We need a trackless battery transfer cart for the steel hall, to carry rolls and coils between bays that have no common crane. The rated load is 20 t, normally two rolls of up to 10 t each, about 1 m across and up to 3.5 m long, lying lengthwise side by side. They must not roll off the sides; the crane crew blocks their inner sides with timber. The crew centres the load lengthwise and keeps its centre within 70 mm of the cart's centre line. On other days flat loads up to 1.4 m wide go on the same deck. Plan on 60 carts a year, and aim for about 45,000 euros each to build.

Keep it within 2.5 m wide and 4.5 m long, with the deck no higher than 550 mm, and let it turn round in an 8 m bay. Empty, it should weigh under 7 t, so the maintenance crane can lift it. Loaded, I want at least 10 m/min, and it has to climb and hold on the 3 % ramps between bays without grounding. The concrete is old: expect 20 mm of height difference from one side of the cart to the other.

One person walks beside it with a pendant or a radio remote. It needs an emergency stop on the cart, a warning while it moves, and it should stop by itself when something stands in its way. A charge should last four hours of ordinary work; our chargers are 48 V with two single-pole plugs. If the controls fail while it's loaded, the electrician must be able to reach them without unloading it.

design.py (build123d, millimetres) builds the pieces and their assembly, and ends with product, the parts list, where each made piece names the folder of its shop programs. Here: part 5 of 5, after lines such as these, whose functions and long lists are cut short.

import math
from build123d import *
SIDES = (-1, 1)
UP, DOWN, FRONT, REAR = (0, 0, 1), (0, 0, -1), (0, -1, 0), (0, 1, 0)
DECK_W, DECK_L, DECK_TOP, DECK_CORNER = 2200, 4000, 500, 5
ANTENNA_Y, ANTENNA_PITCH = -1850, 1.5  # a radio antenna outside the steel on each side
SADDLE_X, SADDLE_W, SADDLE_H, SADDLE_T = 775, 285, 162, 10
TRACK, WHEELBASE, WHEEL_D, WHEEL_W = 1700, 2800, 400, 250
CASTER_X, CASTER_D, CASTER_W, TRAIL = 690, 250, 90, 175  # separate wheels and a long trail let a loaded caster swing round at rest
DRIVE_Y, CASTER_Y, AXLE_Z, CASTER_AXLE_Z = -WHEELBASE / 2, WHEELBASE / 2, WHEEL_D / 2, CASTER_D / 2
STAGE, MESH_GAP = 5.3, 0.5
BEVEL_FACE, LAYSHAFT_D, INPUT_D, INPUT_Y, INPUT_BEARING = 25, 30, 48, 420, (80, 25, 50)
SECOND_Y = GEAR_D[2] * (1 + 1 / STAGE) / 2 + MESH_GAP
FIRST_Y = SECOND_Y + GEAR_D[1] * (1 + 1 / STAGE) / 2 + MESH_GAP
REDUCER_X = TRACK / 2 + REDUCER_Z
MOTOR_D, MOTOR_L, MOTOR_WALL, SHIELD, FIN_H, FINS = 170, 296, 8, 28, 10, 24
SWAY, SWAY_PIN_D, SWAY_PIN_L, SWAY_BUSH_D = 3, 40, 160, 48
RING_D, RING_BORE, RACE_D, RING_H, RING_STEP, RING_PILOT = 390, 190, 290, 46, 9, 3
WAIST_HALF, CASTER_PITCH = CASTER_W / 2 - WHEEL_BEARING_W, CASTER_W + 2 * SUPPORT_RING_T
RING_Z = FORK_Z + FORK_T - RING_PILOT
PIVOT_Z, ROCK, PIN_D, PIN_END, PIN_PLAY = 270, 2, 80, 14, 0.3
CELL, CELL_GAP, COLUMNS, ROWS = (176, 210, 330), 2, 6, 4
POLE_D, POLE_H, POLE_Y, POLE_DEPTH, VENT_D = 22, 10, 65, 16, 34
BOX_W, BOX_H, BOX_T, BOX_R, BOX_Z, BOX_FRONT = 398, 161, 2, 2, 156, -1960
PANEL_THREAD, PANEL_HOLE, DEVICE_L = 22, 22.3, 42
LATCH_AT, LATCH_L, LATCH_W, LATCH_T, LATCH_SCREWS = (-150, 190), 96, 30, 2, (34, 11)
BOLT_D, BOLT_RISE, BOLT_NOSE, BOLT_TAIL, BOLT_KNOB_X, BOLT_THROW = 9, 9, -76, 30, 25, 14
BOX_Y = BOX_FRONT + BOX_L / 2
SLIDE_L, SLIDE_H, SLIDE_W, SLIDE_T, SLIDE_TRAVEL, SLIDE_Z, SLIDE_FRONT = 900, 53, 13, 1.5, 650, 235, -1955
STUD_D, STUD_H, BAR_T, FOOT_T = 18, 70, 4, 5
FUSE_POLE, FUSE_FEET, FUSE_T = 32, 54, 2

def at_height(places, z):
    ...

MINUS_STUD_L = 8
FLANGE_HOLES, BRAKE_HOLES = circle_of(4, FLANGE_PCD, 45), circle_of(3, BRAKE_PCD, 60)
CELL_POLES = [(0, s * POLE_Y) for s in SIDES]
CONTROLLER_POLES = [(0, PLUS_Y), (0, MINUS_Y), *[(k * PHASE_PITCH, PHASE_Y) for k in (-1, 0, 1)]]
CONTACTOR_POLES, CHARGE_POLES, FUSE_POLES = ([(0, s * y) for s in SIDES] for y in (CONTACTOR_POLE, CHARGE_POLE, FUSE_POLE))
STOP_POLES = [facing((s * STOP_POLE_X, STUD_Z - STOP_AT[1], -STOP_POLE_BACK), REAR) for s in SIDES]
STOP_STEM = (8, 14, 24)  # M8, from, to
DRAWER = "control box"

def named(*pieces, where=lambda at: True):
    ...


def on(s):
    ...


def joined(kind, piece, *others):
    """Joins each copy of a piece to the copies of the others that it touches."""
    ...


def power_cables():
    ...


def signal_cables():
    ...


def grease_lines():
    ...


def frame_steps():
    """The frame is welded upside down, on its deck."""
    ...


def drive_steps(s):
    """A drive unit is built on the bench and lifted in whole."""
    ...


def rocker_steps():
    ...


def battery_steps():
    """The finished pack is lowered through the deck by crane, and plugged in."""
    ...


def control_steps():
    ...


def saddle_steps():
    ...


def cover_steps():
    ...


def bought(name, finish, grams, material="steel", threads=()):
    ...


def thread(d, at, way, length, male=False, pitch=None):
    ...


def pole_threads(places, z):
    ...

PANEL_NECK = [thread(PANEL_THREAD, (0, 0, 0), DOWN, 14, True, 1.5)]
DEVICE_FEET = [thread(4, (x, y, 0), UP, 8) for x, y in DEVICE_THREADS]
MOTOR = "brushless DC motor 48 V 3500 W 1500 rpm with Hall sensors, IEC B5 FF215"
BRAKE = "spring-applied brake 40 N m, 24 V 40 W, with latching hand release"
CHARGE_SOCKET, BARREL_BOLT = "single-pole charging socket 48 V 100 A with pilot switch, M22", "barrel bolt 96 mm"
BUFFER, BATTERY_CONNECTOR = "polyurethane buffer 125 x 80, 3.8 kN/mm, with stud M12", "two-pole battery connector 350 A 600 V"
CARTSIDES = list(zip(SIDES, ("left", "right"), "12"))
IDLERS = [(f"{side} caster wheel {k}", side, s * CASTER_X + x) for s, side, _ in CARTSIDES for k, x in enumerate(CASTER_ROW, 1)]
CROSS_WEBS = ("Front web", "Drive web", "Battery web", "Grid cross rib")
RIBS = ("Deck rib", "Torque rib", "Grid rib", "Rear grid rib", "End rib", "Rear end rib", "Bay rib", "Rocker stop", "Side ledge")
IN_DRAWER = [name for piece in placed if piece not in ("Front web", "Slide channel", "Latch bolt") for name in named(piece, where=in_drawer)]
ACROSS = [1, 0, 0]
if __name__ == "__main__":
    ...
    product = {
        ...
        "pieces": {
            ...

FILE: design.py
            "Motor housing": bought(MOTOR, "black paint", 10200, "aluminium", [thread(8, at, DOWN, 17) for at in at_height(BRAKE_HOLES, MOTOR_L)]),
            "Motor stator": bought(MOTOR, "copper", 15500),
            "Hall sensor ring": bought(MOTOR, "green plastic", 40, "FR4"),
            "Motor rotor": bought(MOTOR, "steel", 10400),
            "Brake magnet": bought(BRAKE, "zinc steel", 5600),
            "Brake disc": bought(BRAKE, "blackened steel", 600),
            "Cell": bought("sealed lead-acid cell 2 V 440 Ah", "#c9cacc plastic", 27000, "ABS", pole_threads(CELL_POLES, CELL[2] + POLE_H)),
            "Cable lug": bought("crimp cable lug M8", "tin", 22, "copper"),
            "Motor controller": bought("programmable brushless motor controller 48 V, 100 A, 250 A peak, with steering inputs, brake output and healthy contact", "aluminium", 2300, "aluminium", pole_threads(CONTROLLER_POLES, STUD_H)),
            "Contactor": bought("main contactor 48 V 250 A with precharge resistor, coil 24 V 12 W", "black plastic", 800, "PA6-GF30", pole_threads(CONTACTOR_POLES, STUD_H)),
            "Charge contactor": bought("charge contactor 48 V 100 A, coil 24 V 6 W", "black plastic", 330, "PA6-GF30", pole_threads(CHARGE_POLES, STUD_H)),
            "Fuse holder": bought("ANL fuse holder 80 V 400 A", "black plastic", 180, "PA6-GF30", pole_threads(FUSE_POLES, STUD_H - FUSE_T)),
            "Charge fuse": bought("ANL fuse 80 V 80 A", "tin", 30, "copper"),
            "Battery socket": bought(BATTERY_CONNECTOR, "#2b62b8 plastic", 330, "PC"),
            "Battery plug": bought(BATTERY_CONNECTOR, "#2b62b8 plastic", 330, "PC"),
            "Fan": bought("axial fan 120 x 25, 24 V 4 W, IP55, with finger guard", "black plastic", 200, "PBT-GF30"),
            "Main fuse": bought("ANL fuse 80 V 250 A", "tin", 30, "copper"),
            "Pack fuse": bought("slow traction battery fuse 400 A, 80 V DC, bolted at 80 centres", "#e8e4d8 plastic", 130, "ceramic"),
            "Minus post": bought("busbar insulator post M8 with stud M6", "#8c2a1e plastic", 110, "bakelite", [*pole_threads([(0, 0)], STUD_H), thread(6, (0, 0, 0), DOWN, MINUS_STUD_L, True)]),
            "Converter": bought("DC-DC converter 48 V to 24 V, 10 A, fused, with enable input", "aluminium", 520, "aluminium"),
            "Radio receiver": bought("radio remote receiver 24 V 3 W with stop relay and two antenna inputs", "#e07b12 plastic", 260, "ABS"),
            "Antenna": bought("puck antenna 433 MHz", "black plastic", 40, "ABS", [thread(12, (0, 0, 0), DOWN, 10, True, ANTENNA_PITCH)]),
            "Emergency disconnect": bought("latching emergency stop disconnect switch 80 V 250 A with auxiliary contact", "black plastic", 480, "PA6-GF30", [
                thread(PANEL_THREAD, (0, 0, -BOX_T), UP, 8, True, 1.5), thread(8, (0, 0, STOP_STEM[1]), UP, STOP_STEM[2] - STOP_STEM[1], True),
                *[thread(8, at.position, FRONT, POLE_DEPTH) for at in STOP_POLES]]),
            "Stop mushroom": bought("mushroom head 40, M8", "#e0202a plastic", 18, "PA6", [thread(8, (0, 0, 0), UP, 12)]),
            "Start button": bought("push button 22 mm, 24 V 3 A", "#3f5a4e plastic", 35, "PA6", PANEL_NECK),
            "Button guard": bought("guard ring 46 for 22 mm buttons", "black plastic", 10, "PA6"),
            "Speed knob": bought("potentiometer 5k with knob, 22 mm", "black plastic", 40, "PA6", PANEL_NECK),
            "Key switch": bought("key switch 22 mm, 48 V 3 A", "chrome", 60, "brass", PANEL_NECK),
            "Pendant socket": bought("keyed seven-pin panel socket 22 mm, 24 V 5 A", "chrome", 45, "brass", PANEL_NECK),
            "Charge socket": bought(CHARGE_SOCKET, "black plastic", 12, "PA6", PANEL_NECK),
            "Charge contact": bought(CHARGE_SOCKET, "brass", 60, "brass"),
            "Latch plate": bought(BARREL_BOLT, "stainless steel", 90, "stainless steel"),
            "Latch bolt": bought(BARREL_BOLT, "stainless steel", 60, "stainless steel"),
            "Lid handle": bought("folding chest handle 76 mm", "stainless steel", 90, "stainless steel"),
            "Alarm lamp": bought("flashing alarm lamp with sounder 24 V 6 W", "#a01018 plastic", 110, "PC", DEVICE_FEET),
            "Obstacle sensor": bought("photoelectric obstacle sensor 0.3 to 3 m, 24 V 1 W, output on while clear, IP66", "#2a1c1e plastic", 80, "PBT-GF30", DEVICE_FEET),
            "Grommet": bought("cable grommet 15 x 30 for a 14 mm wall", "black rubber", 14, "rubber EPDM"),
            "Conduit bush": bought("ribbed push-in end bush for 20 mm conduit", "black plastic", 2, "PA6"),
            "Conduit clip": bought("one-hole conduit clip 20 mm", "zinc steel", 18),
        },

        "bodies": {
            "frame": named("Deck plate"),
            **{name: named(*pieces, where=on(s)) for s, side, _ in CARTSIDES for name, pieces in (
                (f"{side} wheel", ("Drive shaft", "Wheel key", "Drive wheel core", "Drive tyre band", "Drive tyre", "Shaft spacer", "Bearing inner ring", "Shaft locknut",
                                   "Reducer key", "Reducer output", "End washer", "End bolt")),
                (f"{side} second shaft", ("Reducer second shaft",)),
                (f"{side} first shaft", ("Reducer first shaft",)),
                (f"{side} rotor", ("Motor rotor", "Motor key", "Brake key", "Brake disc", "Reducer input")),
                (f"{side} caster", ("Fork plate", "Fork leg", "Slewing inner ring", "Fork screw", "Sway pin", "Circlip")),
                (f"{side} axle", ("Caster axle", "Sway bush", "Axle locknut", "Wheel bearing inner ring", "Support ring", "Bearing spacer")))},
            "rocker": named("Rocker web", "Rocker plate", "Rocker floor", "Rocker rib", "Ring pad", "Rocker boss", "Rocker bush", "Slewing outer ring", "Ring bolt", "Buffer plate", "Rocker buffer")
            + named("Grease elbow", where=lambda at: abs(at.Y - CASTER_Y) < 1),
            **{name: named("Caster wheel core", "Caster tyre band", "Caster tyre", "Wheel bearing outer ring", where=lambda at: abs(at.X - x) < CASTER_PITCH / 2) for name, _, x in IDLERS},
            DRAWER: IN_DRAWER,
            "box latch": named("Latch bolt"),
        },
        "joins": [  # all welds are MAG
            *joined("weld", "Deck plate", "Side band", "End band", "Outer web", "Inner web", "Pivot web", "Beam top", "Lifting boss", *CROSS_WEBS, *RIBS),
            *joined("weld", "Beam top", "Beam rib", "Pivot web", "Rocker stop", "Lifting boss"),
            *joined("weld", "Wheel pad", "Beam rib"),
            *joined("weld", "Inner web", "Beam rib", "Beam flange", "Wheel pad", "Pivot web", *CROSS_WEBS),
            *joined("weld", "Outer web", "Beam rib", "Beam flange", "Wheel pad", "Pivot web", "Pivot flange"),
            *joined("weld", "Arch rib", "Beam top", "Inner web", "Outer web", "Wheel pad"),
            *joined("weld", "Cross flange", *CROSS_WEBS),
            *joined("weld", "Pivot web", "Pivot flange", "Pivot boss", *RIBS),
            *joined("weld", "Pivot flange", "Beam flange"),
            *joined("weld", "Front pivot stay", "Deck plate", "Pivot web", "Grid cross rib"),
            *joined("weld", "Rear pivot stay", "Deck plate", "Pivot web", "End band"),
            *joined("weld", "Front web", "Box rail", *RIBS),
            *joined("weld", "Drive web", *RIBS),
            *joined("weld", "Battery web", "Battery hanger", "End ledge", *RIBS),
            *joined("weld", "Battery hatch", "Battery rib"),
            *joined("rests", "Battery hatch", "End ledge", "Side ledge"),
            *joined("weld", "Grid cross rib", "Grid rib", "Rear grid rib"),
            *joined("weld", "End band", "Side band", "End rib", "Rear end rib", "Cover post", "Latch post", "Corner post"),
            *joined("weld", "Side band", "Cover post", "Seam post", "Corner post"),
            *[pair for piece in ("Cradle bar", "Box rail") for pair in joined("weld", piece, "Cover post", "Latch post")],
            *joined("weld", "Battery tray", "Tray end", "Tray skid"),
            *[pair for size in ("Long", "Short") for pair in (
                *joined("weld", f"{size} saddle base", f"{size} saddle back", f"{size} saddle slope", "Saddle gusset", "Saddle pin"),
                *joined("weld", f"{size} saddle slope", f"{size} saddle back", "Saddle gusset"))],
            *joined("weld", "Rocker web", "Rocker plate", "Rocker floor", "Rocker rib", "Ring pad", "Rocker boss"),
            *joined("weld", "Rocker plate", "Rocker rib", "Ring pad"),
            *joined("weld", "Fork plate", "Fork leg"),
            *joined("press", "Drive shaft", "Drive wheel core", "Bearing inner ring"),
            *joined("press", "Drive wheel core", "Drive tyre band"),
            *joined("press", "Caster wheel core", "Caster tyre band", "Wheel bearing outer ring"),
            *joined("press", "Shaft seal", "Bearing seat", "Seal cap"),
            *joined("press", "Torque arm", "Torque bush"),
            *joined("press", "Rocker boss", "Rocker bush"),
            *joined("press", "Caster axle", "Sway bush"),
            *joined("press", "Wheel pad", "Dowel"),
            *joined("press", "Control box", "Box standoff"),
            *joined("press", "Mounting plate", "Board standoff"),
            *joined("press", "M4 clinch nut", "Left cover", "Right cover", "Rear cover", "Control box", "Box lid"),
            *joined("press", "M3 clinch nut", "Control box"),
            *joined("glue", "Box lid", "Lid gasket"),
            *joined("snap", "Grommet", "Front web", "Battery web"),
            *joined("press", "Conduit", "Conduit bush"),
            *joined("clamp", "Conduit", "Conduit clip"),
            *[[cell, "Battery tray-1", "rests"] for cell in named("Cell")],  # plastic packing sheets fill the gaps between the cells
        ],
        "joints": [
            *[{"name": f"{side} {part}", "type": "hinge", "on": "frame", "moves": f"{side} {part}", "at": [s * x, DRIVE_Y + y, AXLE_Z], "axis": axis}
              for s, side, _ in CARTSIDES for part, x, y, axis in (
                ("wheel", TRACK / 2, 0, ACROSS), ("second shaft", REDUCER_X, SECOND_Y, ACROSS), ("first shaft", REDUCER_X, FIRST_Y, ACROSS), ("rotor", REDUCER_X, INPUT_Y, REAR))],
            {"name": "rocker", "type": "hinge", "on": "frame", "moves": "rocker", "at": [0, CASTER_Y, PIVOT_Z], "axis": REAR, "range": [-ROCK, ROCK], "holds_by": "load"},  # the floor sets it, through the casters
            *[{"name": f"{side} caster", "type": "hinge", "on": "rocker", "moves": f"{side} caster", "at": [s * CASTER_X, CASTER_Y, RING_Z + RING_H / 2], "axis": UP} for s, side, _ in CARTSIDES],
            *[{"name": f"{side} axle", "type": "hinge", "on": f"{side} caster", "moves": f"{side} axle", "at": [s * CASTER_X, CASTER_Y + TRAIL, CASTER_AXLE_Z], "axis": REAR,
               "range": [-SWAY, SWAY], "holds_by": "load"} for s, side, _ in CARTSIDES],  # the floor sets these too
            *[{"name": name, "type": "hinge", "on": f"{side} axle", "moves": name, "at": [x, CASTER_Y + TRAIL, CASTER_AXLE_Z], "axis": ACROSS} for name, side, x in IDLERS],
            {"name": DRAWER, "type": "slide", "on": "frame", "moves": DRAWER, "at": [0, BOX_Y, SLIDE_Z], "axis": FRONT, "range": [0, SLIDE_TRAVEL], "after": {"box latch": BOLT_THROW}, "holds_by": "hand"},
            {"name": "box latch", "type": "slide", "on": DRAWER, "moves": "box latch", "at": [LATCH_AT[0], BOX_FRONT - BOLT_RISE, LATCH_AT[1]], "axis": ACROSS, "range": [0, BOLT_THROW], "holds_by": "hand"},
        ],
        "stops": [
            {"joint": "rocker", "at": ROCK, "between": ["Rocker web-1", "Rocker stop-1"]},
            {"joint": "rocker", "at": -ROCK, "between": ["Rocker web-1", "Rocker stop-2"]},
            *[{"joint": f"{side} axle", "at": s * SWAY, "between": [f"Caster axle-{k}", f"Fork leg-{k}"]} for _, side, k in CARTSIDES for s in SIDES],
            *[{"joint": DRAWER, "at": at, "between": ["Slide runner-1", "Slide channel-1"]} for at in (0, SLIDE_TRAVEL)],
            *[{"joint": "box latch", "at": at, "between": ["Latch bolt-1", "Latch plate-1"]} for at in (0, BOLT_THROW)],
        ],
        "couples": [
            {"follows": f"{side} {fast}", "drive": f"{side} {slow}", "ratio": -STAGE, "between": [f"Reducer {pinion}-{k}", f"Reducer {wheel}-{k}"], "unit": True}
            for _, side, k in CARTSIDES for fast, slow, pinion, wheel in (
                ("second shaft", "wheel", "second shaft", "output"), ("first shaft", "second shaft", "first shaft", "second shaft"), ("rotor", "first shaft", "input", "first shaft"))
        ],
        "bends": [[buffer, top] for s, top in zip(SIDES, named("Beam top")) for buffer in named("Rocker buffer", where=on(s))],
        # 3500 W at 1500 rpm is 22.3 N m; through 149 : 1 at 83 % it gives 2750 N m at 10 rpm, and 12.7 m/min.
        "drives": [{"joint": f"{side} wheel", "by": [f"Motor stator-{k}", f"Motor rotor-{k}"], "rated": 2750, "peak": 8000, "speed": 60, "brake": True} for _, side, k in CARTSIDES],
        "tools": [{"on": "Battery hatch-1", "at": [0, 0, DECK_TOP], "payload_kg": 20000}],
        "carries": [{"on": named("Deck plate", "Battery hatch", "Long saddle slope", "Short saddle slope"), "newtons": 196200}],  # the load lies on the deck and against the saddles
        # The cart also steers, and spins on the spot, by the difference between its two drives; only straight travel is listed
        "rolls": {"along": FRONT, "wheels": [*[[f"{side} wheel", f"Drive tyre-{k}"] for _, side, k in CARTSIDES], *[[idler[0], tyre] for idler, tyre in zip(IDLERS, named("Caster tyre"))]]},
        # Supply rails
        #   48 V, 170 A, 400 A peak, clear of the frame: 24 cells with a slow 400 A fuse in their middle > battery connector > 50 mm2 leads > emergency disconnect > 250 A fuse > contactor > busbars > both controllers.
        #   48 V, 60 A: the charger's plus socket > 16 mm2 lead > charge contactor > 80 A fuse > emergency disconnect > battery, and back by the minus busbar. The plus socket is dead until both plugs are in.
        #   24 V, 10 A: converter, fed behind the disconnect and enabled by the key switch > relay board, fused at 7.5 A.
        # Loads and signals
        #   Motors: three 25 mm2 phases each from their controller; the Hall sensors return to it by a five-core cable.
        #   Brakes, 1.7 A each: their own controller's brake output, which lifts them only while the motor holds the load; it is fed through the board's holding relay. A two-core cable each.
        #   Alarm lamps, 0.25 A each: on while either brake is lifted; a two-core cable each.
        #   Contactor coil, 0.5 A, and the two fans, 0.17 A each: the holding relay, which the start button sets. Charge contactor coil, 0.25 A: both sockets' pilot switches in series.
        #   Stops: both pilot switches, the mushroom's auxiliary contact, both controllers' healthy contacts, and the pendant's or the radio's stop lie in series before the holding relay;
        #     any of them drops the contactor and applies the brakes.
        #   Obstacle sensors: three-core cables to a relay each. The front one breaks forward, the rear one reverse, and either breaks left and right. The rear cables run in the conduits.
        #   Pendant socket, radio receiver and speed knob: to the board, and from it by a twelve-core cable to each controller. The receiver has a coaxial cable to each antenna.
        #   The converter's two leads end in ring terminals under the nearest bolts
        #   Pendant, radio remote and charger are loose accessories; in place of the pendant, a plug hands the stop loop to the radio
        "cables": power_cables() + signal_cables() + grease_lines(),
        "order": [*frame_steps(), *drive_steps(-1), *drive_steps(1), *rocker_steps(), *battery_steps(), *control_steps(), *saddle_steps(), *cover_steps()],
        "show": [
            {"move": {"roll": 1500}, "seconds": 2},
            {"move": {"roll": 1100, "left caster": 180, "right caster": -180}, "seconds": 1},
            {"move": {"roll": -400}, "seconds": 2},
            {"move": {"roll": 0, "left caster": 360, "right caster": -360}, "seconds": 1},
        ],
        "spec": {
            "size": [DECK_W, DECK_L, DECK_TOP + SADDLE_H],
            "grams": 6200000,
            "volts": 48,
            "watts": 7000,
            "run_hours": 4,
        },
    }
